We sell construction toys to families through our own web shop and online marketplaces.
We need a buildable robotic ant: a small six-legged walking toy that a child puts together and switches on.

1. Volume is 200,000 a year. The packed kit with cells should cost us no more than 3.50 US dollars.
2. A child of six or over builds it by hand without tools, from no more than 30 pieces, stickers included. No push may need more than 40 N.
3. It walks forward by itself on a table or smooth floor at 60 mm/s or more. On and off is all the control we want.
4. It runs at 4.5 V on three LR44 button cells, which we stock. The motor is rated at 0.3 W.
5. The cells can be reached only with a tool, and the fastener must stay with its cover when undone.
6. Holding a leg while it walks must not damage the drive or the wiring.
7. It weighs no more than 55 g with cells, stands no taller than 130 mm and is no wider than 90 mm over the feet.
8. The kit goes in our postal carton, 250 x 200 x 40 mm outside. Customers return toys that do not run the first time, so whatever decides that must be assembled and tested before packing.
9. Once built, it survives falls of 0.9 m on a hard floor without a broken piece.
10. We post spares. Everything that makes up the legs and their drive outside the body should need no more than five stock items.
11. It must read as a cheerful cartoon ant in a thumbnail picture: a big-eyed head, antennae, jaws and wings. The head and wings can be turned by hand and stay where they are put.

The designer's answer:

The brief pulls two ways. A child must do the building, yet the toy has to run the first time. I split it there. Motor, gears, wiring and cells go into a closed drive body that the factory tests. Links, legs, shoes, head and wings are left for the child.

**Six legs from one motor**

Two motors would let it steer, but nobody asks for that, and the cells and the cost aim both speak for one. A crank for every leg would need a gear chain down each flank. Instead I put one crank on each side and let links carry its motion.

The middle leg hangs on the crank pin. The front and rear legs hang on fixed pins 18 mm ahead and behind. A link from the crank pin rocks the top of the front leg, and another rocks the rear leg. A third link, from the front fixed pin, steadies the top of the middle leg. The two crank pins stand 180 degrees apart. When a middle foot goes down, it lifts its side of the body, so the front and rear feet on that side swing free. The ant stands on three feet at a time.

With a throw of 2.3 mm and 10.9 mm from hip to top pin, the front and rear legs rock about 26 degrees and their feet sweep about 11 mm. A throw of 1.7 mm would still sweep 8 mm and just make the speed, but it loses 0.6 mm of lift. I need that lift because the hips have play. A hub bears over 3.3 mm with 0.12 mm of play, so a foot 15 mm outboard drops by 15 x 0.12 / 3.3 = 0.5 mm.

The feet stand 37.8 mm from the middle line. A wider stance would be steadier, but it loads the hips more and runs into the 90 mm limit.

**61 to 1, above the cells**

The middle hubs set the torque, because their pins turn fully inside them. At 55 g a middle foot carries half the weight, 0.27 N. Its 15 mm lever puts 1.2 N on each end of the bearing. With friction of 0.3 at a radius of 1.9 mm, that is 2 x 1.2 x 0.3 x 1.9 = 1.4 mN m. With the other joints I estimate 2 to 2.4 mN m at the crankshaft, still to be tested.

A small brushed motor, 8 x 6 x 14.5 mm, gives about 0.1 mN m at 14,000 rpm on these cells. Spur pairs of 10 and 29 teeth alone would need four stages. A single-start worm on a 21-tooth wheel, followed by one such pair, gives 21 x 2.9 = 61. If 40% gets through, the crankshaft has 0.1 x 61 x 0.4 = 2.4 mN m at 230 rpm. That only equals the top of my estimate, so it isn't shown to be enough. Joint friction and gear losses must be measured, and the ratio raised if they are higher. The speed comes to 3.8 turns/s x 2 x 11 mm = 84 mm/s.

The three cells lie in a row across the abdomen, partly under the rear of the motor. Stacked upright they are 16.2 mm tall and would run into it. Low and at the rear they also balance the head. I put the head at 13 g, 20 mm ahead of the crank. Against 5.9 g of cells 13.4 mm behind, the centre of mass lies about (13 x 20 - 5.9 x 13.4) / 43 = 4 mm ahead. The shoes therefore point forward, with toes 7 mm ahead of the ankle.

The crankshaft is 2 mm steel, headed from wire, with squares that fix the angle of the cranks. The worm and output gear are acetal, and the compound gear between them is nylon, so unlike plastics rub. At stall the crankshaft sees 8.8 mN m, or 8.8 / 5.8 = 1.5 N on a tooth. The cells' own resistance of about 12 ohms limits the current, so there is no fuse and no board.

**Joints a child can make**

Screws and loose steel pins are out. Every hip is a split plastic pin, 3.8 mm across, with 0.25 mm barbs that open behind the hub. The fixed pins are moulded in one with the lower ABS shell. Its parting runs through their axes and their slits stand upright, so the tool needs no slides for them. That saves four pieces and serves the cost aim.

All six legs are alike. The links run in two layers, so each leg's top pin is long enough for a link in either. The limbs then need a plain link, a wing link, a leg, a shoe and the crank. Links and cranks are acetal because they rub all the time; legs are ABS. The shoes are soft TPE, for grip and to cushion falls.

At 200,000 a year nearly everything is injection moulded. Walls are about 1.2 mm on the body and 1.3 mm on the head, with draft.

**A big head and thin wings**

The head is 48 mm high, because the eyes must show in a thumbnail. As one hollow piece it couldn't be injection moulded, so it is two ABS halves. The feet of the antennae and jaws are trapped in the seam. Three split tubes join the halves at about 10 N each, an estimate to be tested. The antennae fold over at the top to keep the height down. They and the jaws are polycarbonate, since they hit the floor first. A sprung plug turns in a neck socket in the body.

Moulded wings would be stiff, and slow to fill at this thickness. Die-cut PET film of 0.3 mm costs less, packs flat and bends when it is hit. Each wing sits in a slot in its link, under a sprung finger, so it moves with the link and can be swivelled.

**Wiring, assembly and service**

Contacts, slide switch, motor and capacitor are soldered into one loop with three thin leads on the bench. Contacts and switch drop into the lower shell from above, then the gear train, the motor, the grease, the gear cover, the upper shell and four screws. The cells go in from below. Their door has a tab in front and one screw behind. The screw has a plain waist that carries a washer, so it stays with the door.

The child snaps on links and legs, pushes on the shoes, slides in the wings, closes the head, plugs it in and sticks on the eyes.

**How it stands against the brief**

- Cost: not costed. Parts, moulds, labour, cells and packing must be added up against 3.50 dollars before release. One motor, pins moulded into the shell, like legs, film wings and no board serve it.
- Pieces: met, 27 of the 30 allowed: the drive body, 6 links, 6 legs, 6 shoes, 2 wings, 4 head parts and 2 stickers.
- Push: to be tested. The head's three tubes together need about 30 N; hips, links, shoes and neck have yet to be worked out.
- Speed: to be tested; 84 mm/s by calculation. The middle feet sweep further, about 2 x 2.3 x 35.9 / 10.9 = 15 mm, so some feet must slip. The torque margin is thin.
- Supply: met, 4.5 V and a 0.3 W motor.
- Cell access: met as drawn. The screw needs a driver, and its 1.7 mm thread is wider than the washer's 1.25 mm hole; the washer's hold is to be tested.
- Held leg: to be tested. Tooth load is low, about 9 MPa where damp nylon bears about 40, and the wiring carries 0.2 A through a 0.3 A switch, but the motor warms while stalled.
- Mass: 43 g estimated, to be weighed.
- Height: met, about 117 mm against 130, with the head turned and a middle leg at its lowest.
- Width over the feet: met, 81 mm, or 83 mm with the hips' play taken up, against 90.
- Carton: met. The drive body is 31 mm high and 52 mm over its pins, which leaves 9 of the 40 mm for the board, and the rest packs loose.
- Tested before packing: met for motor, gears, wiring and cells, since the drive body leaves closed and run. A link that the child puts in the wrong place can still spoil the walk. That part is open: the links need marks or keyed eyes, which the model lacks, and a trial with children.
- Falls: missed by calculation, and still to be tested. The hip pins are the weak spot: 5 N up on a foot, 18 mm out, gives about 5 x 18 / 3.0 = 30 MPa in the slit section. A crank pin is weaker still when its slit lies level, because each prong then bends alone. A fall brings 0.043 x 9.81 x 0.9 = 0.38 J. To stop it in the 12.6 mm under the belly, the legs must push with 0.38 / 0.0126 = 30 N on average, and springy legs peak higher. Shared by three feet that is 10 N each, or 60 MPa, and ABS gives way at about 45. Before release, the legs must stay stiff in walking yet give, or come off whole, before a fixed pin or crank pin breaks, and pass a drop test; the model that follows still has legs that do neither. Softness alone won't do: legs that keep a foot to 10 x 45 / 60 = 7.5 N over those 12.6 mm would sag 0.27 x 12.6 / 7.5 = 0.45 mm in walking, out of a foot clearance of as little as 0.6 mm.
- Spares: met with five items only while the fixed pins hold. But a new crank means opening the body, and a broken fixed pin means a new lower shell, a sixth item to stock unless the pins are made to survive falls.
- Looks: the head, antennae, jaws and wings are there; the thumbnail is to be tried on buyers.
- Head and wings staying put: to be tested. The wing's grip will fall as the finger relaxes.

Two more weaknesses remain to be settled. With the hips cocked, the swinging feet may clear the floor by only 0.6 to 1.7 mm, so this ant is for smooth floors. And 70 mA is a heavy draw for LR44 cells, so running time needs a test, and the brief must say how long is wanted.

design.py (build123d, millimetres) builds the pieces and their assembly, and ends with product, the parts list, where each made piece names the folder of its shop programs. Its other words: bodies: what moves as one, the first standing still; joins: how the copies of a body hold; joints: a tree, each at 0 in the pose drawn; stops: copies that meet at the end of a range; loops: pins that close a linkage; couples: gears, screws, belts and cables; cables: drawn only; order: each copy with the way it comes from, and how far; show: about six seconds of the product at work; yearly: how many are made in a year; spec: the ratings, loads, sizes and flows of such a product; drives: what moves each axis; balances: it walks, flies, swims or balances. Part 1 of 2:

FILE: design.py
"""Snap-together walking ant: one motor, a worm and a spur stage turn two cranks, and three links a side swing six legs."""

import functools
import math

from build123d import *

# x points forward, y to the left. The drive body is drawn about the middle of the crankshaft, whose axis lies in the seam.

LOW = (Align.CENTER, Align.CENTER, Align.MIN)
HIGH = (Align.CENTER, Align.CENTER, Align.MAX)
SIDES = {"left": 1, "right": -1}
DRAFT, CORE_DRAFT = 1, 0.6  # on walls; in deep pockets and on thin tubes
PLAY = 0.2  # on the diameter of a pin in a link's eye
HUB_PLAY, END_PLAY = 0.12, 0.1  # in a leg's hub, which cocks by 2 degrees at most (the split pin gives if it comes out tight); along a pin
SEAT_PLAY = 0.15  # on the shafts
PRESS, GRIP = 0.06, 0.09  # on a knurl or square; on barbs, sprung prongs or a tongue

# Linkage
PIVOT_X = 18  # the fixed pins, ahead of and behind the crankshaft
THROW = 2.3
ARM = 10.9  # a leg's hub to its top pin
LINK = 19.7
WING_LINK = 18.4
CRANK_ANGLE = 173  # the right crank pin, up from straight ahead; the left one is opposite
HUB_Z = 25.7
LINK_T, LINK_W, EYE_D, EYE_LEAD = 1.5, 3.2, 6.1, 0.15
INNER_Y = 18.65  # middle of the inner link
OUTER_Y = INNER_Y + LINK_T + PLAY
LEG_Y = OUTER_Y + LINK_T / 2 + END_PLAY  # inner face of a leg
PIN_D, BARB, BARB_L = 3.8, 0.25, 1.05  # the barbs go in at 25 degrees and let go at 45
SLIT, TOP_SLIT = (1.1, 1.5), (1.3, 1.8)  # at the round root and at the tip: the prongs taper, and are strained by about 1%
SLIT_Y, TOP_CATCH_Y = 19.4, 17.2  # root of a hub pin's slit; barbs of a leg's top pin, which is long enough for a link in either layer

# Leg and shoe
ARM_W, ARM_T = 3.9, 1.8
HUB_D, HUB_L, CUP_D, CUP_DEPTH, HUB_LEAD = 6.5, 4.3, 4.6, 0.8, 0.2
CATCH_Y = LEG_Y + HUB_L - CUP_DEPTH
ANKLE_Y, ANKLE_Z = 37.8, -18.6
TIP = (3, 2.4, 5)
SHANK = [(LEG_Y, -4, 4.2, 1.9), (25.5, -4.1, 3.9, 1.9), (29.5, -5.2, 3.3, 2), (32.8, -7.7, 2.9, 2.1), (35.4, -11.3, 2.6, 2.1), (37, -15, 2.4, 2.1), (ANKLE_Y, -19, 2.4, 1.9)]  # y, z, width, depth
SPURS = [[(30, -4.9), (31, -4.8), (34.3, -6.3), (33.5, -7.6)], [(33.3, -7.4), (34.3, -7.7), (37.1, -10.1), (35.7, -11)], [(35.6, -10.9), (36.4, -11.4), (38.7, -14.4), (37.3, -15.1)]]
SPUR_W = 1.7
SOLE_Z, SOLE_T, SHOE_STRETCH = -25, 1.2, 0.2
SHOE_ROWS = [(1, -2.5, 6.8, 2.6), (2.2, -2.5, 6.4, 2.55), (3.4, -2.45, 4.9, 2.35), (4.8, -2.35, 3.6, 2.1), (6.3, -2.25, 2.4, 1.95)]  # z, heel, toe, half width
LACES = [(2.4, 5.5), (3.25, 4.55), (4.15, 3.6), (5.2, 2.75)]

# Wing: film in the wavy slot of its link, with its hole over the bump
FILM, WING_HOLE, WING_ROOT, SLOT_END = 0.3, 3.2, 4.7, 5.1
BUMP, BUMP_H, FILM_TILT, WING_BOW = (10.9, 2.55), 0.35, 5, 0.08
FINGER_SET = 0.25  # the finger's tip is moulded this much further into the film, and is sprung open by it
WING_SWIVEL = {"left": -48, "right": 0}
WING_RANGE = {"left": (-16.5, 116), "right": (-44.5, 68)}
WING_EDGES = [[(2, 10.5), (10, 20.8), (15, 28.5), (19, 35.8), (23.2, 41.2)], [(24.6, 40.6), (25, 38), (25.1, 33.4)], [(35, 41), (43.6, 47.3)], [(45, 46.9), (45.3, 45), (45, 41.2)],
              [(55, 47), (63, 50.4), (67.3, 50.2), (68.6, 47), (66, 40.7), (57, 30.4), (47, 22), (38, 16.1)], [(40.5, 15.8), (42.2, 14.9)], [(35, 9.4), (25, 4.1), (14, -0.2)]]

# Body: x, half width, height and fullness of its sections
WALL = 1.2
BACK_ROWS = [(-39.7, 0.9, 0.9, 2), (-38.3, 2.7, 2.9, 2), (-34.3, 6.2, 6.5, 2), (-28.8, 9.6, 9.7, 2), (-21.5, 12.3, 12.3, 2), (-12.5, 13.1, 13.6, 2.1), (-6, 12.7, 12.9, 2.2), (-2, 12.4, 12, 2.3),
             (1, 13.1, 13, 2.2), (5, 15.2, 15.7, 2.1), (10, 16.9, 17.4, 2), (15, 17.4, 17.5, 2), (21.5, 16.1, 15.7, 2), (27.3, 12.3, 11.9, 2), (31.2, 7, 6.9, 2), (32.7, 2.2, 2.2, 2)]
BELLY_ROWS = [(-31, 2.2, 1.7, 2.2), (-29.6, 5.8, 5, 2.4), (-26.3, 9.5, 8.8, 2.7), (-21.5, 12, 11.4, 3), (-12.5, 13.1, 12.3, 3.2), (-6, 12.7, 12.3, 3.1), (-2, 12.4, 12.2, 2.9),
              (1, 13.1, 12.3, 2.7), (5, 15.2, 12.6, 2.5), (10, 16.9, 13, 2.4), (15, 17.4, 13.1, 2.4), (21.5, 16.1, 12.4, 2.4), (27.3, 12.3, 9.9, 2.3), (31.2, 7, 6, 2.2), (32.7, 2.2, 1.9, 2.1)]
BAND, BAND_T = 0.25, 1  # the lower shell's rim stands out, and runs on under the tail
PANEL_W, PANEL_TOP, PANEL_FOOT, PANEL_RISE = 6.8, 11.5, -6.5, 0.45
DIMPLE_AT, DIMPLE_D, DIMPLE_DEPTH, CHEST_SLOT = 8.2, 3, 0.3, (4.2, 1.4)  # on the panel: a round dimple high up, and a slot under the seam
BOX_BACK, BOX_Y, BOX_R = -19.5, 11.9, 1.5  # the square corners of the cell box, which stand out of the belly
RIB_Y, RIB_T, RIB_H = 5.6, 1, 1.2
PAD_D, PAD_Y = 11.4, 15.2  # round pads behind the cranks
STEM_D, COLLAR_D = 4.4, 5.6
FLUTES, STEM_WEB, REAR_SLIT_Y = (13.8, 17), 1.8, 18.1  # the long rear stems are fluted, and slit through their collars
PIVOTS = [(PIVOT_X, 16.1, OUTER_Y - LINK_T / 2 - END_PLAY, SLIT_Y), (-PIVOT_X, 11.7, LEG_Y - END_PLAY, REAR_SLIT_Y)]  # x, root, shoulder, root of the slit
NECK = (16.4, 0, 15)
NECK_TILT, NECK_D, NECK_L, NECK_SLIT, SEAT_D, SEAT_DEPTH = 9, 6.6, 5.4, 1.1, 14.6, 0.9
SCREW_D, PILOT_D, CLEAR_D, HEAD_ROOM = 1.7, 1.35, 1.9, 3.6  # thread-forming pan head screws
SCREWS = [(x, s * y) for x, y in ((18, 12), (-24, 7.1)) for s in (1, -1)]
SCREW_Z, SCREW_L, BOSS_D, WELL_D, SPIGOT = -3.2, 8, 3.8, 5.8, 0.8
DOOR_X, DOOR_Z, DOOR_SCREW_X, DOOR_SCREW_Z, DOOR_SCREW_L = -4.5, -8.5, -23.3, -9.6, 8
WAIST_D, WAIST_L, SCREW_PITCH = 1.15, 4.4, 0.65  # the door screw's thread is out of its boss before it reaches the washer
KEEPER_D, KEEPER_BORE, KEEPER_T = 3.2, 1.25, 0.3  # the washer that rides on the waist and keeps the screw in the door
TAB_W, TAB_Z, TAB_L = 5.6, -10.85, 1.6  # the door's tab

# Cells and contacts
CELL_D, CELL_L, CELL_X, CELL_Z = 11.6, 5.4, -13.4, -3.9  # IEC LR44
BAY, BAY_TOP, BAY_WALL = (12, 16.5), 2, 1
ROOF_Z = BAY_TOP + BAY_WALL
LIP_Z, LIP_LEAD = -6.6, 29  # the slope at each end of the bay takes a cell past the tip of the contact
CONTACT_Y, PLATE_W, PLATE_Z, TAG_W, TAG_TOP, TAG_HOLE = 10.6, 6.4, -4.5, 1.8, 3.9, 0.8  # the contact's barbed plate and its solder tag
STRIP_W, STRIP_T, STRIP_R = 3.4, 0.2, 0.4  # its leaf, folded down from the top of the plate
STRIP = [(8.5, 90), (0.3, 82.2), (7.35, 39.8), (3.4, 0)]  # straight, then bend
STRIP_PRELOAD = 7.7  # degrees: 1 mm a side on three of the longest cells, 0.4 on the shortest

# Drive, 61 to 1
WORM_MODULE, WHEEL_TEETH, WORM_D, WORM_L = 0.4, 21, 3.6, 3.8
SPUR_MODULE, PINION_TEETH, GEAR_TEETH, SHIFT = 0.4, 10, 29, 0.35
FACE, BACKLASH = 2.2, 0.07
WORM_BACKLASH = 0.14  # off the worm's thread: the wheel's straight teeth lie askew in it, and swell in damp air
WORM_ROOM = 0.7  # to the cover's wall: the worm's thrust draws the motor and its shaft forward
IDLER_X = SPUR_MODULE * (PINION_TEETH + GEAR_TEETH) / 2
MOTOR_Z = (WORM_MODULE * WHEEL_TEETH + WORM_D) / 2
MOTOR_D, MOTOR_H, MOTOR_L, MOTOR_X, SPINDLE_D, SPINDLE_L, TAG_Y = 8, 6, 14.5, 2.6, 1, 7.3, 2.45  # K20 can
GEAR_Y, GEAR_HUB_L = -5.45, 1.8  # the gate's stub on the end of the hub passes the motor's rib, however the crankshaft floats
GATE_NOTCH, GATE_SINK = 1.2, 0.6  # width and depth of the notch that keeps the gate's stub under the compound gear's thrust face
SHAFT_D, SHAFT_L, SQUARE, SQUARE_L = 2, 32.4, 1.5, 4.2
AXLE_D, AXLE_L = 1.5, 16
FRAME_Y, FRAME_T = 6.8, 1.1
COVER_X, COVER_TOP, COVER_T = (-14.2, 15.5), 7.5, 1.15
PEG, PEG_D = (12, 9.3), 1.6
STEP_Z = ROOF_Z + 1.3  # the cover steps over the bay, with room for a lead
FENCE_X, FENCE_GAP, FENCE_TOP = (-2.5, 3.5), 1.6, -1.4  # a channel for two leads, which the crankshaft closes
CLAMPS = [(x, y) for x in (8.5, -9) for y in (6.3, -6.3)]
SWITCH, SWITCH_X, SWITCH_Z, SWITCH_TRAVEL, KNOB, KNOB_L, PIN_PITCH = (3.7, 8.5, 3.5), 18.5, -8.8, 2, 1.5, 4, 2.5  # SS-12D00G4, across the belly
DISH, DISH_FLARE = (6, 11), 35  # floor of the finger dish, in which the knob stands 2.9 high
CRANK_D, CRANK_T, CRANK_HUB = 9.5, 2.2, 4.2
HUB_SEAT = CRANK_HUB + SEAT_PLAY  # the wall bears the hub too, so that the crankshaft cannot cock
KEEP_D, KEEP_Y = 6.4, PAD_Y - WALL - 0.35  # a flange inside the wall keeps the crank on when its leg is pulled off
CRANK_Y = INNER_Y - LINK_T / 2 - END_PLAY  # outer face of the disc

# Head, about the foot of its neck
HEAD_WALL, HEAD_Z = 1.3, 24
PLUG_BORE, TONGUE_W, BEAD, HEAD_RIB = 4.6, 2.2, 0.2, 0.9
PROFILE = [24.3, 27.5, 30, 29.6, 29.5, 26, 24, 23.6, 23, 22.5, 22, 22.4]  # radii of the seam every 30 degrees, from the neck forward
EYE, EYE_TURN, EYE_CREST, EYE_DEPTH, STICKER_T = (9.6, 17, 21.4), 30, 15.6, 1.6, 0.15
EYE_FLOOR = [13.3, 12.8, 12.2, 13.2, 13.2, 13.2, 13.2, 13.2, 13.2, 13.2, 13.2, 13.2]
DOWELS = [(2.5, 15.5), (4, 29), (16, 23)]  # x and z: they stand on the floor of the eye's dish, where the sticker hides any sink
DOWEL_D, DOWEL_BORE, DOWEL_L, DOWEL_FREE, PRONGS = 4.4, 2.4, 4.2, 1.8, 3  # split tubes, gripped only beyond their free length: 4 N a prong, about 10 N a dowel to push in
# Antennae: stalk and club of each, as x, y, z and radius
ANTENNAE = [([(0.2, -4.1, 47), (0.3, -4.4, 53.8), (0.9, -5.4, 59), (2.4, -7.4, 65.4), (5, -10.5, 72.4)], (2.4, 2.2, 1.9, 1.55, 1.4),
             [(5, -10.5, 72.4), (6.6, -12.6, 68.7), (8.8, -15.6, 65.2), (11.3, -18.7, 63)], (1.4, 1.55, 1.9, 2.15)),
            ([(0.2, 3.7, 47), (0.1, 4.1, 53.7), (-0.6, 5.5, 58.5), (-1.5, 7.9, 63.1), (-2.2, 10.7, 66.9)], (2.4, 2, 1.6, 1.4, 1.35),
             [(-2.2, 10.7, 66.9), (-0.6, 13.9, 64.4), (1.3, 16.3, 60.9), (2.7, 17.5, 57.6)], (1.35, 1.65, 2, 2.1))]
FOOT_X, FOOT, FOOT_Z, FLANGE, FLANGE_Z = 0.2, (5.4, 13.8), (46.4, 48.2), (5.4, 21, 1.3), 43.5
SLOT_PLAY = 0.06  # on each side of the antennae's foot and the mandibles' bar, at the floor of their slots
JAW_TIP, JAW_TILT, JAW_T = (33, 0, 0), 38, 2.4
MOUTH = (19.6, 3.7)  # corner of the crease under the jaws
JAW_NECK, JAW_BAR = 5.2, (15.6, 17.6, 8.5)  # half width of the tongue; the cross bar's front, back and half length


# ---------------------------------------------------------------- shapes that several pieces share

def block(x, y, z):
    """A box between the limits x, y and z."""
    (x0, x1), (y0, y1), (z0, z1) = sorted(x), sorted(y), sorted(z)
    return Solid.make_box(x1 - x0, y1 - y0, z1 - z0, Plane((x0, y0, z0)))


def rod(d, start, end, end_d=None):
    """A cylinder, or a cone, between two points."""
    way = Vector(end) - Vector(start)
    at = Plane(start, z_dir=way)
    return Solid.make_cone(d / 2, end_d / 2, way.length, at) if end_d else Solid.make_cylinder(d / 2, way.length, at)


def post(d, x, y, free, root):
    """An upright boss or core pin, d across at its free end, with draft toward its root."""
    return rod(d, (x, y, free), (x, y, root), d + 2 * abs(root - free) * math.tan(math.radians(DRAFT)))


def pilot(x, y, floor, mouth):
    """The hole for a thread-forming screw, with little draft so that the thread is deep all along it."""
    return rod(PILOT_D - 0.05, (x, y, floor), (x, y, mouth), PILOT_D + 0.05)


def rib(x, y, free, root, draft=DRAFT):
    """An upright wall or pocket, between the limits x and y at its free end, with draft toward its root."""
    (x0, x1), (y0, y1) = sorted(x), sorted(y)
    grow = abs(root - free) * math.tan(math.radians(draft))
    ends = [Wire.make_polygon([(x0 - g, y0 - g, z), (x1 + g, y0 - g, z), (x1 + g, y1 + g, z), (x0 - g, y1 + g, z)]) for z, g in ((free, 0), (root, grow))]
    return Solid.make_loft(ends, ruled=True)


def slit(root, tip, widths):
    """The gap between two prongs along y, in the plane x = 0. Its root is round."""
    way, (narrow, wide) = math.copysign(1, tip - root), (w / 2 for w in widths)
    with BuildPart() as gap:
        with BuildSketch():
            with BuildLine():
                Polyline((narrow, root + way * narrow), (wide, tip + way * 0.1), (-wide, tip + way * 0.1), (-narrow, root + way * narrow))
                ThreePointArc((-narrow, root + way * narrow), (0, root), (narrow, root + way * narrow))
            make_face()
        extrude(amount=6, both=True)
    return gap.part


def snap_pin(root, catch, slit_root, widths=SLIT):
    """A split pin along y, of one diameter from root to catch, with two barbs beyond."""
    way, r = math.copysign(1, catch - root), PIN_D / 2
    tip = catch + way * BARB_L
    with BuildPart() as pin:
        with BuildSketch():
            Polygon((0, catch), (r - BARB, catch), (r, catch + way * BARB), (r, catch + way * (BARB + 0.05)), (r - BARB, tip - way * 0.2), (r - 0.6, tip), (0, tip), align=None)
        barb = revolve(axis=Axis.Y, mode=Mode.PRIVATE)
        add(rod(PIN_D, (0, root, 0), (0, catch + way * 0.2, 0)))
        with Locations((BARB, 0, 0), (-BARB, 0, 0)):
            add(barb)
        add(slit(slit_root, tip, widths), mode=Mode.SUBTRACT)
    return pin.part


def stations(rows, inset, count=44):
    """Evenly spaced sections on a fair curve through the rows, moved in by inset."""
    guide = Edge.make_spline([Vector(*row[:3]) for row in rows])
    out = []
    for k in range(count + 1):
        (x, w, h), (dx, dw, dh) = guide @ (k / count), guide % (k / count)
        a, b = next(pair for pair in zip(rows, rows[1:]) if x <= pair[1][0] + 1e-6)
        fullness = a[3] + (b[3] - a[3]) * (x - a[0]) / (b[0] - a[0])
        plan, side = math.hypot(dx, dw), math.hypot(dx, dh)
        row = (x + inset * (dw / plan + dh / side) / 2, w - inset * dx / plan, h - inset * dx / side, fullness)
        if min(row[1:3]) > 0.6:
            out.append(row)
    return out


@functools.cache
def hull(up, inset=0.0):
    """The back (up = 1) or the belly (up = -1) as a solid, inset from its skin. It runs a little past the seam."""
    sections = []
    for x, w, h, n in stations(BACK_ROWS if up > 0 else BELLY_ROWS, inset):
        arch = []
        for turn in (math.radians(a) for a in range(-15, 196, 15)):
            c, s = math.cos(turn), max(math.sin(turn), 0)
            r = (abs(c) ** n + s ** n) ** (-1 / n)
            rise = r * s if s > 1e-9 else math.sin(turn)
            arch.append(Vector(x, w * r * c * (1 - 0.03 * rise), up * h * rise))
        sections.append(Wire([Edge.make_spline(arch, parameters=list(range(len(arch)))), Edge.make_line(arch[-1], arch[0])]))
    return Solid.make_loft(sections)


def crank_pads(inset=0.0):
    """The barrel across the waist whose ends lie behind the cranks; its ends lean in from the seam."""
    barrel = rod(PAD_D - 2 * inset, (0, -PAD_Y - 1, 0), (0, PAD_Y + 1, 0))
    end, lean = PAD_Y - inset, 7 * math.tan(math.radians(1))
    ends = Face(Wire.make_polygon([(-7, y, z) for y, z in ((end, 0), (end - lean, 7), (lean - end, 7), (-end, 0), (lean - end, -7), (end - lean, -7))]))
    return barrel & Solid.extrude(ends, (14, 0, 0))


def chest_panel(up):
    """The narrow raised panel down the chest, on one shell."""
    with BuildPart() as panel:
        with BuildSketch(Plane.YZ.offset(24)):
            with BuildLine():
                w, spring = PANEL_W / 2, PANEL_TOP - PANEL_W / 2
                Polyline((w - 0.15, spring), (w, 0), (w - 0.15, PANEL_FOOT), (0.15 - w, PANEL_FOOT), (-w, 0), (0.15 - w, spring))
                ThreePointArc((0.15 - w, spring), (0, PANEL_TOP), (w - 0.15, spring))
            make_face()
        extrude(amount=12)
        add(hull(up, -PANEL_RISE), mode=Mode.INTERSECT)
    return panel.part


def chest_ribs(up):
    """Two ribs inside the chest and a short one behind the panel, before they are trimmed to the wall."""
    ribs = [rib((20, 34), (s * RIB_Y, s * (RIB_Y + RIB_T)), 0, up * 15) for s in (1, -1)] + [rib((28.5, 34), (-RIB_T / 2, RIB_T / 2), 0, up * 15)]
    return [r - hull(up, WALL + RIB_H) for r in ribs]


def chest_dimple():
    """The ball that sinks the dimple into the panel."""
    spot, out = max(hull(1, -PANEL_RISE).find_intersection_points(Axis((0, 0, DIMPLE_AT), (1, 0, 0))), key=lambda hit: hit[0].X)
    r = (DIMPLE_D ** 2 / 4 + DIMPLE_DEPTH ** 2) / (2 * DIMPLE_DEPTH)
    return Pos(spot + out * math.copysign(r - DIMPLE_DEPTH, out.X)) * Solid.make_sphere(r)


def chest_slot():
    return block((BACK_ROWS[-1][0] - 0.35, 36), (-CHEST_SLOT[0] / 2, CHEST_SLOT[0] / 2), (-CHEST_SLOT[1], 1))


NECK_PLANE = Plane(NECK, x_dir=(math.cos(math.radians(NECK_TILT)), 0, -math.sin(math.radians(NECK_TILT))), z_dir=(math.sin(math.radians(NECK_TILT)), 0, math.cos(math.radians(NECK_TILT))))


def on_neck(height):
    """A point on the neck's axis, which leans forward."""
    return NECK_PLANE.origin + NECK_PLANE.z_dir * height


def above_seat(height):
    return NECK_PLANE * block((-16, 20), (-20, 20), (height, 12))


# ---------------------------------------------------------------- drive body

@functools.cache
def make_upper_shell():
    with BuildPart() as room:
        add(hull(1, WALL))
        add(crank_pads(WALL))
        add(above_seat(-SEAT_DEPTH - WALL), mode=Mode.SUBTRACT)
        add(chest_ribs(1), mode=Mode.SUBTRACT)
        add(rod(NECK_D + 2, on_neck(-NECK_L), on_neck(0), NECK_D + 3.7), mode=Mode.SUBTRACT)  # neck socket
        add([post(BOSS_D, x, y, -SPIGOT, 16) for x, y in SCREWS], mode=Mode.SUBTRACT)
        add([post(2.2, x, y, COVER_TOP, 18) for x, y in CLAMPS], mode=Mode.SUBTRACT)  # hold the gear cover down
        add(post(WELL_D - 0.2, DOOR_SCREW_X, 0, ROOF_Z + 0.6, 14), mode=Mode.SUBTRACT)  # pilot over the door screw's boss
        add([rib((CELL_X - 0.5, CELL_X + 0.5), (s * (CONTACT_Y - 1.3), s * 12.4), contact_top() + END_PLAY, 12) for s in (1, -1)], mode=Mode.SUBTRACT)  # over the contacts
    with BuildPart() as shell:
        add(hull(1))
        add(chest_panel(1))
        add(crank_pads())
        split(bisect_by=Plane.XY)
        add([above_seat(0), chest_dimple()], mode=Mode.SUBTRACT)
        add(room, mode=Mode.SUBTRACT)
        add([rod(BOSS_D, (x, y, -SPIGOT), (x, y, 0)) for x, y in SCREWS])
        add([pilot(x, y, SCREW_Z + SCREW_L + 0.7, -SPIGOT) for x, y in SCREWS], mode=Mode.SUBTRACT)
        add([post(1.1, x, y, 9.2 if x > 0 else 6.6, SCREW_Z + SCREW_L) for x, y in SCREWS], mode=Mode.SUBTRACT)  # the bosses are cored to the wall
        add(post(BOSS_D - 0.2, DOOR_SCREW_X, 0, 9.6, ROOF_Z), mode=Mode.SUBTRACT)
        add(rod(SEAT_D, on_neck(-SEAT_DEPTH), on_neck(0.1), SEAT_D + 1), mode=Mode.SUBTRACT)
        add(rod(NECK_D, on_neck(-NECK_L - 1), on_neck(0)), mode=Mode.SUBTRACT)
        add(rod(NECK_D, on_neck(-SEAT_DEPTH - 0.4), on_neck(0), NECK_D + 2.6), mode=Mode.SUBTRACT)
        slit_x = on_neck(-4).X
        add(block((slit_x - NECK_SLIT / 2, slit_x + NECK_SLIT / 2), (-5.5, 5.5), (8, on_neck(-2.3).Z)), mode=Mode.SUBTRACT)
        add(rod(HUB_SEAT, (0, -PAD_Y - 1, 0), (0, PAD_Y + 1, 0)), mode=Mode.SUBTRACT)
        add([rod(STEM_D + 0.1, (x, s * (root - WALL), 0), (x, s * LEG_Y, 0)) for x, root, *_ in PIVOTS for s in (1, -1)], mode=Mode.SUBTRACT)
    return shell.part


def seam_band():
    """The plate at the seam: the back's outline, a little wider."""
    edge = [Vector(x, w) for x, w, _, _ in stations(BACK_ROWS, -BAND)]
    outline = Edge.make_spline(edge + [Vector(p.X, -p.Y) for p in reversed(edge)], periodic=True)
    return Solid.extrude(Face(Wire([outline])), (0, 0, -BAND_T))


def cell_bay(grow=0.0):
    """The pocket for three LR44 cells, open to the belly, with a lead-in at each end."""
    sections = []
    for z in (BAY_TOP + grow, LIP_Z, DOOR_Z - 1):
        lean = grow + (BAY_TOP - z) * math.tan(math.radians(DRAFT))
        x, y = BAY[0] / 2 + lean, BAY[1] / 2 + lean + max(LIP_Z - z, 0) * math.tan(math.radians(LIP_LEAD))
        sections.append(Wire.make_polygon([(CELL_X + a * x, b * y, z) for a, b in ((-1, -1), (1, -1), (1, 1), (-1, 1))]))
    return Solid.make_loft(sections, ruled=True)


def contact_room(s):
    """A window for the leaf and a pocket for each edge of the plate, which stands between two jaws in front and a rib behind"""
    leaf, top = STRIP_W / 2 + PLAY, ROOF_Z + 1
    window = rib((CELL_X - leaf, CELL_X + leaf), (s * (BAY[1] / 2 - 1.3), s * (CONTACT_Y - 0.02)), LIP_Z, top, CORE_DRAFT)
    return window.fuse(*(rib((CELL_X + a * 0.7, CELL_X + a * PLATE_W / 2), (s * (CONTACT_Y - STRIP_T - 0.02), s * (CONTACT_Y + 0.8)), PLATE_Z - 1, top, CORE_DRAFT) for a in (1, -1)))


def cell_box(free, root):
    """The square outline of the cell box from free up to root, with draft."""
    with BuildPart() as box:
        add(rib((BOX_BACK, DOOR_X - 0.1), (-BOX_Y, BOX_Y), free, root))
        fillet(box.edges().filter_by(lambda e: free + 0.1 < e.center().Z < root - 0.1), BOX_R)
    return box.part


def screw_wells(d=HEAD_ROOM, top=SCREW_Z):
    return [post(d, x, y, top, -15) for x, y in SCREWS]


def switch_recess(grow=0.0):
    """The dish for a fingertip round the knob."""
    x, y = (size / 2 + grow * 0.6 for size in DISH)
    return rib((SWITCH_X - x, SWITCH_X + x), (-y, y), SWITCH_Z - 1.1 + grow, -15, DISH_FLARE)


@functools.cache
def make_lower_shell():
    floor = -14
    bay_front, bay_back = (CELL_X + s * (BAY[0] / 2 + BAY_WALL) for s in (1, -1))
    with BuildPart() as fittings:  # all that stands on the floor
        add(block((-35, DOOR_X + WALL), (-15, 15), (floor, DOOR_Z + WALL)))  # deck over the door
        add(cell_bay(BAY_WALL))
        add(screw_wells(WELL_D, 0))
        add(post(BOSS_D - 0.25, DOOR_SCREW_X, 0, ROOF_Z + 2, DOOR_Z))
        add(rib((DOOR_SCREW_X, bay_back + 0.5), (-0.5, 0.5), 0, DOOR_Z))
        for s in (1, -1):
            add(rib((SCREWS[2][0], bay_back + 0.5), (s * 5.3, s * 8.9), 0, DOOR_Z))
            add(rib((CELL_X - PLATE_W / 2 - 1.05, CELL_X + PLATE_W / 2 + 1.05), (s * (BAY[1] / 2 + 0.5), s * 14), 0, DOOR_Z))  # holder of a contact
            add(rib((bay_front - 0.5, COVER_X[1]), (s * FRAME_Y, s * (FRAME_Y + FRAME_T)), 0, floor))  # gear frame
            add(rib((IDLER_X - 1.8, PEG[0] + 1.7), (s * (FRAME_Y + 0.5), s * (AXLE_L / 2 + 1.1)), 0, floor))
            add(post(3, PEG[0], s * PEG[1], 0, floor))
            add(rod(PEG_D, (PEG[0], s * PEG[1], 0), (PEG[0], s * PEG[1], 1.8), PEG_D - 0.15))
            add(rib((CELL_X - 2.5, bay_front - 0.5), (s * (MOTOR_D / 2 + 0.1), s * (MOTOR_D / 2 + 1.05)), ROOF_Z + 2.4, ROOF_Z))  # motor cradle
        add(rib((MOTOR_X - 1.1, MOTOR_X - 0.1), (-1.3, FRAME_Y + 0.5), ROOF_Z, floor) - block((0, 5), (MOTOR_D / 2, 9), (0, 5)))
        add(rib((MOTOR_X - MOTOR_L - 1.1, MOTOR_X - MOTOR_L - 0.1), (-1.6, 1.6), ROOF_Z + 1.6, ROOF_Z))
        add(rib((SWITCH_X - SWITCH[0] / 2 - 1.2, SWITCH_X + SWITCH[0] / 2 + 1.2), (-SWITCH[1] / 2 - 1.2, SWITCH[1] / 2 + 1.2), SWITCH_Z + 2.9, floor))
        add(switch_recess(1.15))
        add(rib(FENCE_X, (-FRAME_Y - FRAME_T - FENCE_GAP, -FRAME_Y - FRAME_T - FENCE_GAP - 0.9), FENCE_TOP, floor))
        add(chest_ribs(-1))
        add(hull(-1, WALL / 2) + block((-30, 30), (-11, 11), (-0.5, 8)), mode=Mode.INTERSECT)
    with BuildPart() as shell:
        add(hull(-1))
        add(chest_panel(-1))
        add(crank_pads())
        split(bisect_by=Plane.XY, keep=Keep.BOTTOM)
        add(seam_band())
        add(cell_box(DOOR_Z, -BAND_T / 2))
        add([hull(-1, WALL), crank_pads(WALL)], mode=Mode.SUBTRACT)
        add(fittings)
        for x, root, shoulder, slit_root in PIVOTS:
            for s in (1, -1):
                add(rod(STEM_D, (x, s * root, 0), (x, s * shoulder, 0)))
                add(rod(COLLAR_D, (x, s * (shoulder - 1), 0), (x, s * shoulder, 0)))
                with BuildSketch(Plane.YZ.offset(x)):  # gusset under the stem
                    Polygon((s * (root + 0.3), -1), (s * (shoulder - 0.5), -1), (s * (shoulder - 0.5), -2.5), (s * (root - 0.5), -5.5), align=None)
                extrude(amount=0.5, both=True)
                add(Pos(x, 0, 0) * snap_pin(s * (shoulder - 0.2), s * CATCH_Y, s * slit_root))
                add(Pos(x, 0, 0) * slit(s * slit_root, s * (CATCH_Y + BARB_L), SLIT), mode=Mode.SUBTRACT)
                if x < 0:
                    add([rib((x + a * STEM_WEB / 2, x + a * 2.6), [s * y for y in FLUTES], b * STEM_WEB / 2, b * 2.6) for a in (1, -1) for b in (1, -1)], mode=Mode.SUBTRACT)
        add(block((-35, DOOR_X), (-15, 15), (floor, DOOR_Z)), mode=Mode.SUBTRACT)  # room for the door
        add(block((DOOR_X - 1.2, DOOR_X + TAB_L + 0.3), (-TAB_W / 2 - 0.15, TAB_W / 2 + 0.15), (TAB_Z - 0.05, -6)), mode=Mode.SUBTRACT)
        add(cell_bay(), mode=Mode.SUBTRACT)
        add([contact_room(s) for s in (1, -1)], mode=Mode.SUBTRACT)
        add(chest_slot(), mode=Mode.SUBTRACT)
        add(screw_wells(), mode=Mode.SUBTRACT)
        add([rod(CLEAR_D, (x, y, SCREW_Z), (x, y, 0)) for x, y in SCREWS], mode=Mode.SUBTRACT)
        add([rod(BOSS_D + 0.1, (x, y, -SPIGOT), (x, y, 0), BOSS_D + 0.25) for x, y in SCREWS], mode=Mode.SUBTRACT)
        add(post(CLEAR_D, DOOR_SCREW_X, 0, DOOR_SCREW_Z + WAIST_L, DOOR_Z), mode=Mode.SUBTRACT)  # room for the thread when it is backed out
        add(pilot(DOOR_SCREW_X, 0, DOOR_SCREW_Z + DOOR_SCREW_L + 0.7, DOOR_SCREW_Z + WAIST_L), mode=Mode.SUBTRACT)
        add(post(1.6, DOOR_SCREW_X, 0, DOOR_SCREW_Z + DOOR_SCREW_L + 1.9, ROOF_Z + 2), mode=Mode.SUBTRACT)
        add(rod(SHAFT_D + SEAT_PLAY, (0, -9, 0), (0, 9, 0)), mode=Mode.SUBTRACT)
        add([rod(HUB_SEAT, (0, s * 11, 0), (0, s * (PAD_Y + 1), 0)) for s in (1, -1)], mode=Mode.SUBTRACT)
        add(rod(AXLE_D + 0.04, (IDLER_X, -AXLE_L / 2 - 0.1, 0), (IDLER_X, AXLE_L / 2 + 0.1, 0)), mode=Mode.SUBTRACT)
        add(rib((SWITCH_X - SWITCH[0] / 2 - 0.1, SWITCH_X + SWITCH[0] / 2 + 0.1), (-SWITCH[1] / 2 - 0.1, SWITCH[1] / 2 + 0.1), SWITCH_Z, SWITCH_Z + 3.5), mode=Mode.SUBTRACT)
        add(switch_recess(), mode=Mode.SUBTRACT)
        add(block((SWITCH_X - 1, SWITCH_X + 1), (-2.1, 2.1), (floor, SWITCH_Z + 1)), mode=Mode.SUBTRACT)
    return shell.part


@functools.cache
def make_battery_door():
    with BuildPart() as room:
        add(hull(-1, WALL))
        add(post(WELL_D - 0.2, DOOR_SCREW_X, 0, DOOR_Z + 1, -14), mode=Mode.SUBTRACT)
        add(block((CELL_X - 0.5, CELL_X + 0.5), (-12, 12), (-14, CELL_Z - CELL_D / 2 - 0.05)), mode=Mode.SUBTRACT)  # rib under the cells
    with BuildPart() as door:
        add(hull(-1))
        add(block((-35, DOOR_X - 0.1), (-15, 15), (-14, DOOR_Z)), mode=Mode.INTERSECT)
        add(cell_box(DOOR_Z - 1, DOOR_Z))
        add(room, mode=Mode.SUBTRACT)
        add(block((DOOR_X - 2, DOOR_X - 0.1), (-TAB_W / 2, TAB_W / 2), (TAB_Z - 0.7, TAB_Z + 1)))
        with BuildSketch(Plane.XZ):
            Polygon((DOOR_X - 0.1, TAB_Z), (DOOR_X + TAB_L - 0.5, TAB_Z), (DOOR_X + TAB_L, TAB_Z + 0.3), (DOOR_X + TAB_L, TAB_Z + 1), (DOOR_X - 0.1, TAB_Z + 1), align=None)
        extrude(amount=TAB_W / 2, both=True)
        add(screw_wells(HEAD_ROOM + 0.2), mode=Mode.SUBTRACT)
        add(post(HEAD_ROOM, DOOR_SCREW_X, 0, DOOR_SCREW_Z, -14), mode=Mode.SUBTRACT)
        add(rod(CLEAR_D, (DOOR_SCREW_X, 0, -14), (DOOR_SCREW_X, 0, 0)), mode=Mode.SUBTRACT)
        add(post(KEEPER_D + PLAY, DOOR_SCREW_X, 0, DOOR_Z - KEEPER_T, 0), mode=Mode.SUBTRACT)
    return door.part


def motor_tunnel(grow, back, front):
    """The upper half of the motor's can, grown, from back to front."""
    return rod(MOTOR_D + 2 * grow, (back, 0, MOTOR_Z), (front, 0, MOTOR_Z)) & block((back, front), (-8, 8), (MOTOR_Z, MOTOR_Z + MOTOR_H / 2 + grow))


def cover_room(grow=0.0):
    """The room under the gear cover."""
    back, front = COVER_X
    box = rib((back - 2, front - 1.25 + grow), (0.08 - FRAME_Y - grow, FRAME_Y - 0.08 + grow), COVER_TOP - COVER_T + grow, -1)
    return box + motor_tunnel(0.03 + grow, back - 2, IDLER_X + WORM_L / 2 + WORM_ROOM + grow)


@functools.cache
def make_gear_cover():
    back, front = COVER_X
    bay_front = CELL_X + BAY[0] / 2 + BAY_WALL
    with BuildPart() as cover:
        add(rib((back, front - 0.1), (0.1 - FRAME_Y - FRAME_T, FRAME_Y + FRAME_T - 0.1), COVER_TOP, 0))
        add(motor_tunnel(COVER_T, back, IDLER_X + WORM_L / 2 + WORM_ROOM + COVER_T))
        for s in (1, -1):
            add(rib((IDLER_X - 1.8, PEG[0]), (s * (FRAME_Y + 0.5), s * (AXLE_L / 2 + 1.1)), 1.7, 0))
            add(post(3.8, PEG[0], s * PEG[1], 1.7, 0))
        add(cover_room(), mode=Mode.SUBTRACT)
        add(block((MOTOR_X + 0.1, MOTOR_X + 1.1), (-3.4, 3.4), (MOTOR_Z + 1.9, MOTOR_Z + MOTOR_H / 2 + 0.5)))  # takes the worm's thrust
        for s in (1, -1):  # two legs hold the switch down
            add(rib((front - 0.9, SWITCH_X - 0.6), (s * (SWITCH[1] / 2 - 1), s * SWITCH[1] / 2), SWITCH_Z + SWITCH[2], 0))
            add(rib((front - 0.9, SWITCH_X - 0.6), (s * (SWITCH[1] / 2 - 1), s * SWITCH[1] / 2), COVER_TOP - 1.5, 0))
        add(block((back - 1, bay_front + 0.25), (-10, 10), (-1, STEP_Z)), mode=Mode.SUBTRACT)
        add(rod(SHAFT_D + SEAT_PLAY, (0, -10, 0), (0, 10, 0)), mode=Mode.SUBTRACT)
        add(rod(AXLE_D + 0.04, (IDLER_X, -AXLE_L / 2 - 0.1, 0), (IDLER_X, AXLE_L / 2 + 0.1, 0)), mode=Mode.SUBTRACT)
        add([rod(PEG_D + 0.25, (PEG[0], s * PEG[1], 0), (PEG[0], s * PEG[1], 1.7), PEG_D + 0.05) for s in (1, -1)], mode=Mode.SUBTRACT)
    return cover.part


def gear_outline(module, teeth, shift=0.0, phase=0.0):
    """Involute teeth of 20 degrees; the first points to phase."""
    pitch, angle = module * teeth / 2, math.radians(20)
    base, root, tip = pitch * math.cos(angle), pitch - module * (1.25 - shift), pitch + module * (1 + shift) - 0.03
    involute = lambda a: math.tan(a) - a
    thick = module * (math.pi / 2 + 2 * shift * math.tan(angle)) - BACKLASH / 2
    half = lambda r: thick / 2 / pitch + involute(angle) - involute(math.acos(min(base / r, 1)))
    at = lambda r, a: Vector(r * math.cos(a), r * math.sin(a))
    radii, step, edges = [root + (tip - root) * k / 5 for k in range(6)], 2 * math.pi / teeth, []
    for mid in (math.radians(phase) + k * step for k in range(teeth)):
        rising, falling = ([at(r, mid + s * half(r)) for r in radii] for s in (-1, 1))
        edges += [Edge.make_spline(rising), Edge.make_line(rising[-1], falling[-1]), Edge.make_spline(falling[::-1]), Edge.make_line(falling[0], at(root, mid + step - half(root)))]
    return Face(Wire(edges))


@functools.cache
def make_output_gear():
    with BuildPart() as gear:
        extrude(gear_outline(SPUR_MODULE, GEAR_TEETH, -SHIFT), amount=FACE / 2, both=True)
        add(rod(4.2, (0, 0, FACE / 2), (0, 0, -FACE / 2 - GEAR_HUB_L)))
        Cylinder((SHAFT_D - PRESS) / 2, 12, mode=Mode.SUBTRACT)
        chamfer(gear.edges().filter_by(GeomType.CIRCLE).filter_by(lambda e: e.radius < SHAFT_D / 2), 0.3)
    return gear.part


@functools.cache
def make_compound_gear():
    end = FRAME_Y - 0.25
    with BuildPart() as gear:
        extrude(gear_outline(WORM_MODULE, WHEEL_TEETH, 0, 90 + 180 / WHEEL_TEETH), amount=FACE / 2, both=True)
        extrude(gear_outline(SPUR_MODULE, PINION_TEETH, SHIFT, 180 + 180 / PINION_TEETH), amount=end, dir=(0, 0, 1))
        add(post(3.3, 0, 0, -end, 0))
        Cylinder((AXLE_D + SEAT_PLAY) / 2, 20, mode=Mode.SUBTRACT)
        chamfer(gear.edges().filter_by(GeomType.CIRCLE).filter_by(lambda e: e.radius < 1), 0.2)
        add(block((0, 2), (-GATE_NOTCH / 2, GATE_NOTCH / 2), (-end, GATE_SINK - end)), mode=Mode.SUBTRACT)
    return gear.part


@functools.cache
def make_worm():  # single start, right hand
    lead, flank = math.pi * WORM_MODULE, math.tan(math.radians(20))
    pitch, root, over = WORM_D / 2, WORM_D / 2 - 1.25 * WORM_MODULE, WORM_D / 2 + WORM_MODULE + 0.1
    half = lambda r: lead / 4 + WORM_BACKLASH / 2 + (r - pitch) * flank
    section = Face(Wire.make_polygon([(root, 0, -half(root)), (over, 0, -half(over)), (over, 0, half(over)), (root, 0, half(root))]))
    groove = Solid.sweep(section, Wire([Edge.make_helix(lead, lead, pitch)]), is_frenet=True)
    with BuildPart() as worm:
        Cylinder(pitch + WORM_MODULE, WORM_L, rotation=(0, 0, 45))
        for turn in range(-3, 3):
            add(Pos(0, 0, turn * lead) * groove, mode=Mode.SUBTRACT)
        Cylinder((SPINDLE_D - 0.02) / 2, WORM_L, mode=Mode.SUBTRACT)
        with Locations((0, 0, -WORM_L / 2)):
            Cone(0.7, 0.4, 0.3, align=LOW, mode=Mode.SUBTRACT)
    return worm.part


@functools.cache
def make_crankshaft():  # knurled under the gear, square under the cranks
    with BuildPart() as shaft:
        Cylinder(SHAFT_D / 2, SHAFT_L)
        chamfer(shaft.edges().filter_by(GeomType.CIRCLE), 0.3)
        with BuildSketch(Plane.XY.offset(SHAFT_L / 2), Plane.XY.offset(SQUARE_L - SHAFT_L / 2)):
            Circle(SHAFT_D)
            Rectangle(SQUARE, SQUARE, mode=Mode.SUBTRACT)
        extrude(amount=-SQUARE_L, mode=Mode.SUBTRACT)
    return shaft.part


@functools.cache
def make_crank():
    """Along y, with its pin straight above the shaft. The faces of the disc are slightly coned, for draft."""
    inner, hub_end, r = CRANK_Y - CRANK_T, SHAFT_L / 2 - SQUARE_L + 0.1, CRANK_D / 2
    with BuildPart() as crank:
        with BuildSketch():
            Polygon((0, hub_end), (CRANK_HUB / 2, hub_end), (KEEP_D / 2, hub_end + 0.3), (KEEP_D / 2, KEEP_Y - 0.04), (CRANK_HUB / 2, KEEP_Y), (CRANK_HUB / 2, inner),
                    (r, inner + 0.08), (r, CRANK_Y - 0.4), (r - 0.3, CRANK_Y - 0.12), (0, CRANK_Y), align=None)
        revolve(axis=Axis.Y)
        add(Pos(0, 0, THROW) * snap_pin(CRANK_Y - 0.5, CATCH_Y, SLIT_Y))
        with BuildSketch(Plane.XZ.offset(-hub_end)):
            Rectangle(SQUARE - PRESS, SQUARE - PRESS)
        extrude(amount=hub_end - SHAFT_L / 2, mode=Mode.SUBTRACT)
        add(rod(SHAFT_D + 0.3, (0, hub_end, 0), (0, hub_end + 0.5, 0), SQUARE - 0.2), mode=Mode.SUBTRACT)
    return crank.part


def strip_line():
    """The middle of the contact strip in y and z: up the plate, over the fold, and down as a leaf that bulges toward the cells."""
    r = STRIP_R + STRIP_T / 2
    here, heading, edges = Vector(CONTACT_Y - STRIP_T / 2, PLATE_Z), Vector(0, 1), []
    for length, bend in STRIP:
        edges.append(Edge.make_line(here, here := here + heading * length))
        if bend:
            centre = here + heading.rotate(Axis.Z, 90) * r
            mid, end = (centre + (here - centre).rotate(Axis.Z, bend * f) for f in (0.5, 1))
            edges.append(Edge.make_three_point_arc(here, mid, end))
            here, heading = end, heading.rotate(Axis.Z, bend)
    return Wire(edges)


def contact_top():
    return PLATE_Z + STRIP[0][0] + STRIP_R + STRIP_T


def plate_outline():
    """The contact's plate in x and z, from one side of the leaf round to the other: barbs bite in the holder, shoulders stop on it, and the tag stands clear of the plastic."""
    leaf, edge, neck = STRIP_W / 2, PLATE_W / 2, 1.4
    ear, bite = leaf + 0.4 + TAG_W, edge + 0.035 + GRIP / 2  # the pocket has drafted out by 0.035 at the barbs
    side = [(ear, 0), (edge, 0), (edge, -1.2), (edge - 0.3, -2), (bite, -2), (bite, -2.3), (edge - 0.4, PLATE_Z)]
    return [(leaf, neck), (ear, neck), *side, *((-x, z) for x, z in side[::-1]), (-ear, TAG_TOP), (TAG_W - ear, TAG_TOP), (TAG_W - ear, neck), (-leaf, neck)]


TAG = (-STRIP_W / 2 - 0.4 - TAG_W / 2, TAG_TOP - TAG_W / 2)  # x and z of the tag's hole


@functools.cache
def make_contact():  # the leaf presses its own plate on the rib behind it, so no other piece sets its force
    path = Plane.YZ * strip_line()
    with BuildPart() as contact:
        with BuildSketch(Plane(path @ 0, x_dir=(1, 0, 0), z_dir=path % 0)):
            Rectangle(STRIP_W, STRIP_T)
        sweep(path=path)
        with BuildSketch(Plane.XZ.offset(-CONTACT_Y)):
            Polygon(*plate_outline()[::-1], align=None)
            with Locations(TAG):
                Circle(TAG_HOLE / 2, mode=Mode.SUBTRACT)
        extrude(amount=STRIP_T)
    return contact.part


# ---------------------------------------------------------------- legs, links and wings

@functools.cache
def make_leg():
    """About its hub's axis, y outward."""
    spine = Edge.make_spline([Vector(0, y, z) for y, z, _, _ in SHANK], [Vector(0, 1, 0), Vector(0, 0.1, -1)])
    with BuildPart() as leg:
        for y, z, width, depth in SHANK:
            with BuildSketch(Plane((0, y, z), x_dir=(1, 0, 0), z_dir=spine % spine.param_at_point((0, y, z)))):
                RectangleRounded(width, depth, 0.65)
        loft()
        with BuildSketch(Plane.YZ) as spurs:
            for corners in SPURS:
                Polygon(*corners[::-1], align=None)
            fillet([v for v in spurs.vertices() if any(math.dist((v.X, v.Y), corners[2]) < 0.01 for corners in SPURS)], 0.3)
        extrude(amount=SPUR_W / 2, both=True)
        with BuildPart(mode=Mode.PRIVATE) as arm:
            with BuildSketch(Plane.XZ.offset(-LEG_Y)) as outline:
                SlotCenterPoint((0, (ARM - 2) / 2), (0, ARM), ARM_W)
                Circle(HUB_D / 2 - 0.05)
                fillet(outline.vertices().filter_by_position(Axis.Y, 1, 4), 3)
                with Locations((0, -3)):
                    Rectangle(SHANK[0][2] - 0.1, 2)
            extrude(amount=-ARM_T)
            fillet(arm.faces().sort_by(Axis.Y)[-1].edges().filter_by(lambda e: e.center().Z > -2.4), 0.5)
        add(arm)
        with BuildPart(mode=Mode.PRIVATE) as hub:
            add(rod(HUB_D, (0, LEG_Y, 0), (0, LEG_Y + HUB_L, 0)))
            fillet(hub.edges().sort_by(Axis.Y)[-1], 0.45)
        add(hub)
        with BuildPart(mode=Mode.PRIVATE) as tip:
            with Locations((0, ANKLE_Y, ANKLE_Z)):
                Box(*TIP, align=HIGH)
            fillet(tip.edges().filter_by(lambda e: e.center().Z < ANKLE_Z - 1), 0.45)
        add(tip)
        add(Pos(0, 0, ARM) * Rot(0, 90, 0) * snap_pin(LEG_Y + 0.5, TOP_CATCH_Y, LEG_Y + 0.05, TOP_SLIT))
        with BuildSketch():  # a bore nearly as long as the hub, with its lead-in, and a shallow cup for the barbs
            r = (PIN_D + HUB_PLAY) / 2
            Polygon((0, LEG_Y), (r + HUB_LEAD, LEG_Y), (r, LEG_Y + HUB_LEAD), (r, CATCH_Y), (CUP_D / 2, CATCH_Y), (CUP_D / 2 + 0.02, LEG_Y + HUB_L), (0, LEG_Y + HUB_L), align=None)
        revolve(axis=Axis.Y, mode=Mode.SUBTRACT)
    return leg.part


def footprint(z, heel, toe, half):
    """A level outline of the shoe: a square heel and a round toe."""
    waist = heel + (toe - heel) * 0.5
    side = [(toe, 0), (toe - 0.2 * half, 0.66 * half), (toe - 0.75 * half, 0.97 * half), (waist - 0.5, half), (heel + 0.55 * half, 0.97 * half), (heel + 0.1 * half, 0.68 * half), (heel, 0)]
    points = [Vector(x, y, z) for x, y in side] + [Vector(x, -y, z) for x, y in side[-2:0:-1]]
    return Wire([Edge.make_spline(points, periodic=True)])


@functools.cache
def make_shoe():
    """A trainer, on z = 0 with its toe to +x."""
    _, heel, toe, half = SHOE_ROWS[0]
    top = SHOE_ROWS[-1][0]
    with BuildPart() as shoe:
        add(Solid.make_loft([footprint(*row) for row in SHOE_ROWS]))
        with BuildSketch(Plane.XZ):  # the collar dips toward the heel
            Polygon((-4, top - 1.5), (-1.5, top - 1.05), (1.4, top - 0.15), (4, top - 0.15), (4, top + 1), (-4, top + 1), align=None)
        extrude(amount=4, both=True, mode=Mode.SUBTRACT)
        extrude(Face(footprint(0, heel - 0.15, toe + 0.25, half + 0.2)), amount=SOLE_T, dir=(0, 0, 1))
        for x, z in LACES:
            with BuildSketch(Plane.XY.offset(z - 0.35)):
                with Locations((x - 0.35, 0)):
                    SlotOverall(3.3, 1.9, rotation=90)
            extrude(amount=0.6)
        with BuildSketch(Plane.XZ):  # tread
            with Locations([(-1.4 + 1.45 * k, -0.25) for k in range(6)]):
                Circle(0.5)
        extrude(amount=4, both=True, mode=Mode.SUBTRACT)
        with BuildSketch(Plane.XY.offset(ANKLE_Z - TIP[2] - SOLE_Z)):
            RectangleRounded(TIP[0] - SHOE_STRETCH, TIP[1] - SHOE_STRETCH, 0.35)
        extrude(amount=top, mode=Mode.SUBTRACT)
    return shoe.part


def link_bar(length):
    """A flat bar with an eye at each end."""
    with BuildSketch() as bar:
        with Locations((length / 2, 0)):
            Rectangle(length, LINK_W)
        with Locations((0, 0), (length, 0)):
            Circle(EYE_D / 2)
        fillet(bar.vertices().filter_by(lambda v: abs(abs(v.Y) - LINK_W / 2) < 1e-6), 2)
    return bar.sketch


def eyes(length):
    """The two bores of a link, with a lead-in on each side."""
    r, t = (PIN_D + PLAY) / 2, LINK_T / 2
    section = Face(Wire.make_polygon([(0, 0, -t), (r + EYE_LEAD, 0, -t), (r, 0, EYE_LEAD - t), (r, 0, t - EYE_LEAD), (r + EYE_LEAD, 0, t), (0, 0, t)]))
    return [Pos(x, 0, 0) * Solid.revolve(section, 360, Axis.Z) for x in (0, length)]


@functools.cache
def make_plain_link():
    with BuildPart() as link:
        extrude(link_bar(LINK), amount=LINK_T / 2, both=True)
        fillet(link.edges().filter_by(lambda e: abs(e.center().Z) > 0.5), 0.3)
        add(eyes(LINK), mode=Mode.SUBTRACT)
    return link.part


FILM_PLACE = Pos(*BUMP) * Rot(0, 0, FILM_TILT)


@functools.cache
def make_wing_link():
    """The finger bows the film down on both sides of a bump, which stands in the wing's hole. No ramp that the film's edge meets is steeper than 27 degrees."""
    under, over = (WING_BOW - FILM) / 2, (FILM - WING_BOW) / 2
    tip = over - FINGER_SET
    with BuildPart() as link:
        with BuildSketch() as outline:
            add(link_bar(WING_LINK))
            with Locations(FILM_PLACE):
                Polygon((-9, -1), (-9, -2.4), (6, -2.4), (6, -1.2), (4.4, -1.2), (4.3, tip), (5.9, 0.65), (5.6, 2.4), (-0.8, 2.55), (-3.8, 1.8), (-7.2, 1.8), align=None)
                Polygon((4.4, -1.2), (4.5, -1.2), (4.5, tip), (3.8, tip), (1.9, 1.45), (-1.2, 1.4), (-3.9, over), (-SLOT_END, over), (-SLOT_END, -1), (-2.7, -1.1), (-2.2, under), (-1.35, under),
                        (-1.25, BUMP_H), (0.2, BUMP_H), (1.35, under), (2.1, under), align=None, mode=Mode.SUBTRACT)  # the wavy slot
            Polygon((WING_LINK + 1.2, -2.7), (WING_LINK + 5.2, 1.3), (WING_LINK + 4.8, 2), (WING_LINK + 1.2, 2.2), align=None)  # pointed tail
            fillet(outline.vertices().filter_by(lambda v: 4 < v.X < BUMP[0] - 4.6 and v.Y > 0.5 or v.Y > 3.4), 0.35)
        extrude(amount=LINK_T / 2, both=True)
        add(block((WING_LINK + 2.6, WING_LINK + 4.2), (1, 2), (-1.4, 1.4)))  # lug under the film
        add(eyes(WING_LINK), mode=Mode.SUBTRACT)
    return link.part

def wing_outline():
    """About its hole. The round root clears the closed end of the link's slot."""
    outer, inner = (Vector(WING_ROOT, 0).rotate(Axis.Z, turn) for turn in (130, 265))
    edges = [[outer, (-1.3, 5)] + WING_EDGES[0]] + [[a[-1]] + b for a, b in zip(WING_EDGES, WING_EDGES[1:])]
    with BuildSketch() as wing:
        with BuildLine():
            ThreePointArc(outer, (-WING_ROOT, 0), inner)
            for points in edges[:-1]:
                Spline(*points)
            Spline(*edges[-1], (3, -4.1), inner)
        make_face()
        fillet(wing.vertices().filter_by(lambda v: any(math.dist((v.X, v.Y), WING_EDGES[k][-1]) < 0.01 for k in (1, 3, 4, 5))), 0.5)
    return wing.sketch


@functools.cache
def make_wing():
    with BuildPart() as wing:
        extrude(wing_outline(), amount=FILM / 2, both=True)
        Hole(WING_HOLE / 2)
    return wing.part


# ---------------------------------------------------------------- head

EYE_OUT, EYE_AHEAD = Vector(0, 1, 0).rotate(Axis.Z, -EYE_TURN), Vector(1, 0, 0).rotate(Axis.Z, -EYE_TURN)


@functools.cache
def head_skin(inset=0.0):
    """The left half of the head as a solid: from the seam it swells to the crest round the eye, and dips into the dish."""
    out, ahead, up, across = EYE_OUT, EYE_AHEAD, Vector(0, 0, 1), Vector(0, 1, 0)
    meridians = []
    for k, (radius, floor) in enumerate(zip(PROFILE, EYE_FLOOR)):
        c, s = math.cos(math.radians(30 * k - 90)), math.sin(math.radians(30 * k - 90))
        spoke, eye = ahead * c + up * s, Vector(EYE) - out * inset
        seam, crest = Vector((radius - inset) * c, 0, HEAD_Z + (radius - inset) * s), eye + spoke * (EYE_CREST + 0.2 * inset)
        corner = seam + across * ((crest - seam).dot(out) / out.Y)
        corner -= Vector(c, 0, s) * (0.02 * corner.Y)
        lip, bottom = spoke * (EYE_CREST - floor - 0.2 * inset), out * EYE_DEPTH
        meridians.append([seam, seam + (corner - seam) * 0.62, crest + (corner - crest) * (0.46 - 0.1 * c), crest, crest - lip * 0.5, crest - lip * 0.75 - bottom * 0.5, crest - lip - bottom])
    count = len(meridians)
    handles = [[((meridians[(k + 1) % count][i] - meridians[k - 1][i]) * 8 - meridians[(k + 2) % count][i] + meridians[k - 2][i]) / 36 for i in range(7)] for k in range(count)]
    sectors = [[[a, a + da, b - db, b] for a, da, b, db in zip(meridians[k - 1], handles[k - 1], meridians[k], handles[k])] for k in range(count)]
    patches = [Face.make_bezier_surface(rows) for sector in sectors for rows in (sector[:4], sector[3:])]
    caps = [Face(Wire([Edge.make_bezier(*sector[i]) for sector in sectors])) for i in (0, -1)]
    return Solid(Shell(patches + caps)).fix()


JAW_PLANE = Plane(JAW_TIP, x_dir=(-math.cos(math.radians(JAW_TILT)), 0, math.sin(math.radians(JAW_TILT))), z_dir=(-math.sin(math.radians(JAW_TILT)), 0, -math.cos(math.radians(JAW_TILT))))


def in_head(height):
    """A point on the neck's axis, from the head's origin."""
    return NECK_PLANE.z_dir * height


def across_head(x, z, free, root, draft=DRAFT):
    """A wall or pocket along y, between the limits x and z at its free end, with draft toward its root."""
    return Rot(-90, 0, 0) * rib(x, (-z[0], -z[1]), free, root, draft)


def antenna_slot():
    """The opening in the crown, which widens toward the seam."""
    r, end = FOOT[0] / 2 + SLOT_PLAY, (FOOT[1] - FOOT[0]) / 2
    with BuildPart() as slot:
        with BuildSketch(Plane.XY.offset(FLANGE_Z + 0.5)):
            with BuildLine():
                Polyline((FOOT_X - r, end), (FOOT_X - r - 0.07, -1), (FOOT_X + r + 0.07, -1), (FOOT_X + r, end))
                ThreePointArc((FOOT_X + r, end), (FOOT_X, end + r), (FOOT_X - r, end))
            make_face()
        extrude(amount=7, dir=(0, 0, 1))
    return slot.part


def jaw_slot():
    return JAW_PLANE * across_head((5, JAW_BAR[0] + 0.5), (-JAW_T / 2 - SLOT_PLAY, JAW_T / 2 + SLOT_PLAY), JAW_NECK + SLOT_PLAY, -1)


def neck_plug():
    """Half of the plug, along z. A tongue between two slits presses on the socket, and its bead snaps out under it"""
    r, pad, end = (NECK_D - SEAT_PLAY) / 2, (NECK_D + GRIP) / 2, -NECK_L - 1.5
    with BuildPart() as tongue:
        with BuildSketch(Plane.XZ):
            Polygon((0, 2 - NECK_L), (0, end), (r - 0.15, end), (pad + BEAD, -NECK_L - 0.4), (pad + BEAD, -NECK_L - 0.05 - BEAD), (pad, -NECK_L - 0.05), (pad, 1 - NECK_L), (r - 0.1, 2 - NECK_L), align=None)
        revolve()
        add(block((-TONGUE_W / 2 - 0.2, TONGUE_W / 2 + 0.2), (0, 6), (end, 0)), mode=Mode.INTERSECT)
    with BuildPart() as plug:
        with BuildSketch(Plane.XZ):
            Polygon((0, 0.6), (0, end), (r - 0.25, end), (r, end + 0.7), (r, -SEAT_DEPTH), (5.2, -SEAT_DEPTH), (5.2, 0.6), align=None)
        revolve()
        split(bisect_by=Plane.XZ, keep=Keep.BOTTOM)
        add(tongue)
        ridge = pad - 0.32  # drops into the socket's slit when the head looks ahead, and loads the tongue when it is turned
        add([rod(0.8, (0, ridge, -NECK_L - 0.4), (0, ridge, 0.6 - NECK_L)), rod(0.8, (0, ridge, 0.6 - NECK_L), (0, ridge, 1 - NECK_L), 0.3)])
        add([block((s * TONGUE_W / 2, s * (TONGUE_W / 2 + 0.6)), (1, 6), (end - 1, 1)) for s in (1, -1)], mode=Mode.SUBTRACT)
        add(block((-TONGUE_W / 2, TONGUE_W / 2), (r, 6), (-SEAT_DEPTH, 1)), mode=Mode.SUBTRACT)  # the tongue is free of the flange, and bends from the skin down
    return plug.part


def dowel():
    """A tube toward -y, slit into prongs that spring against the wall of their socket"""
    r, lean = (DOWEL_D + GRIP) / 2, math.tan(math.radians(CORE_DRAFT))
    with BuildPart() as pin:
        with BuildSketch():
            Polygon((DOWEL_BORE / 2, 0), (DOWEL_BORE / 2 + DOWEL_L * lean, -DOWEL_L), (r - 0.25, -DOWEL_L), (r, 0.7 - DOWEL_L), (r, -DOWEL_FREE), (r + 0.05, 0), align=None)
        revolve(axis=Axis.Y)
        add([Rot(0, 360 * k / PRONGS, 0) * across_head((-0.5, 0.5), (0, DOWEL_D), 0, -DOWEL_L) for k in range(PRONGS)], mode=Mode.SUBTRACT)
    return pin.part


def dowel_boss(pins):
    """A thin tube along y, cored down to the skin: it carries a dowel, or is its socket"""
    r, length = DOWEL_D / 2, 25
    lean = length * math.tan(math.radians(CORE_DRAFT))
    if pins:
        outer, bore = r + 0.15, [(DOWEL_BORE / 2 - 0.05 - lean, length), (DOWEL_BORE / 2 - 0.05, 0)]
    else:
        outer, bore = r + 1.1, [(r - lean, length), (r, DOWEL_FREE + 1.2), (r, DOWEL_FREE), (r + 0.15, DOWEL_FREE - 0.5), (r + 0.2, 0.2), (r + 0.35, 0)]
    with BuildPart() as boss:
        with BuildSketch():
            Polygon((outer, 0), (outer + lean, length), *bore, align=None)
        revolve(axis=Axis.Y)
    return boss.part


def jaw_housing():
    """Thin walls round the mandibles' bar, cored down to the skin"""
    front, back, side, wall = JAW_BAR[0] - SLOT_PLAY, JAW_BAR[1] + SLOT_PLAY, JAW_T / 2 + SLOT_PLAY, HEAD_RIB + 0.15
    with BuildPart() as housing:
        add(across_head((5, back + wall), (-side - wall, side + wall), 0, 13, CORE_DRAFT))
        add([across_head(x, (-side, side), 13, -1, CORE_DRAFT) for x in ((4, front - wall - 0.15), (front, back))], mode=Mode.SUBTRACT)
    return JAW_PLANE * housing.part
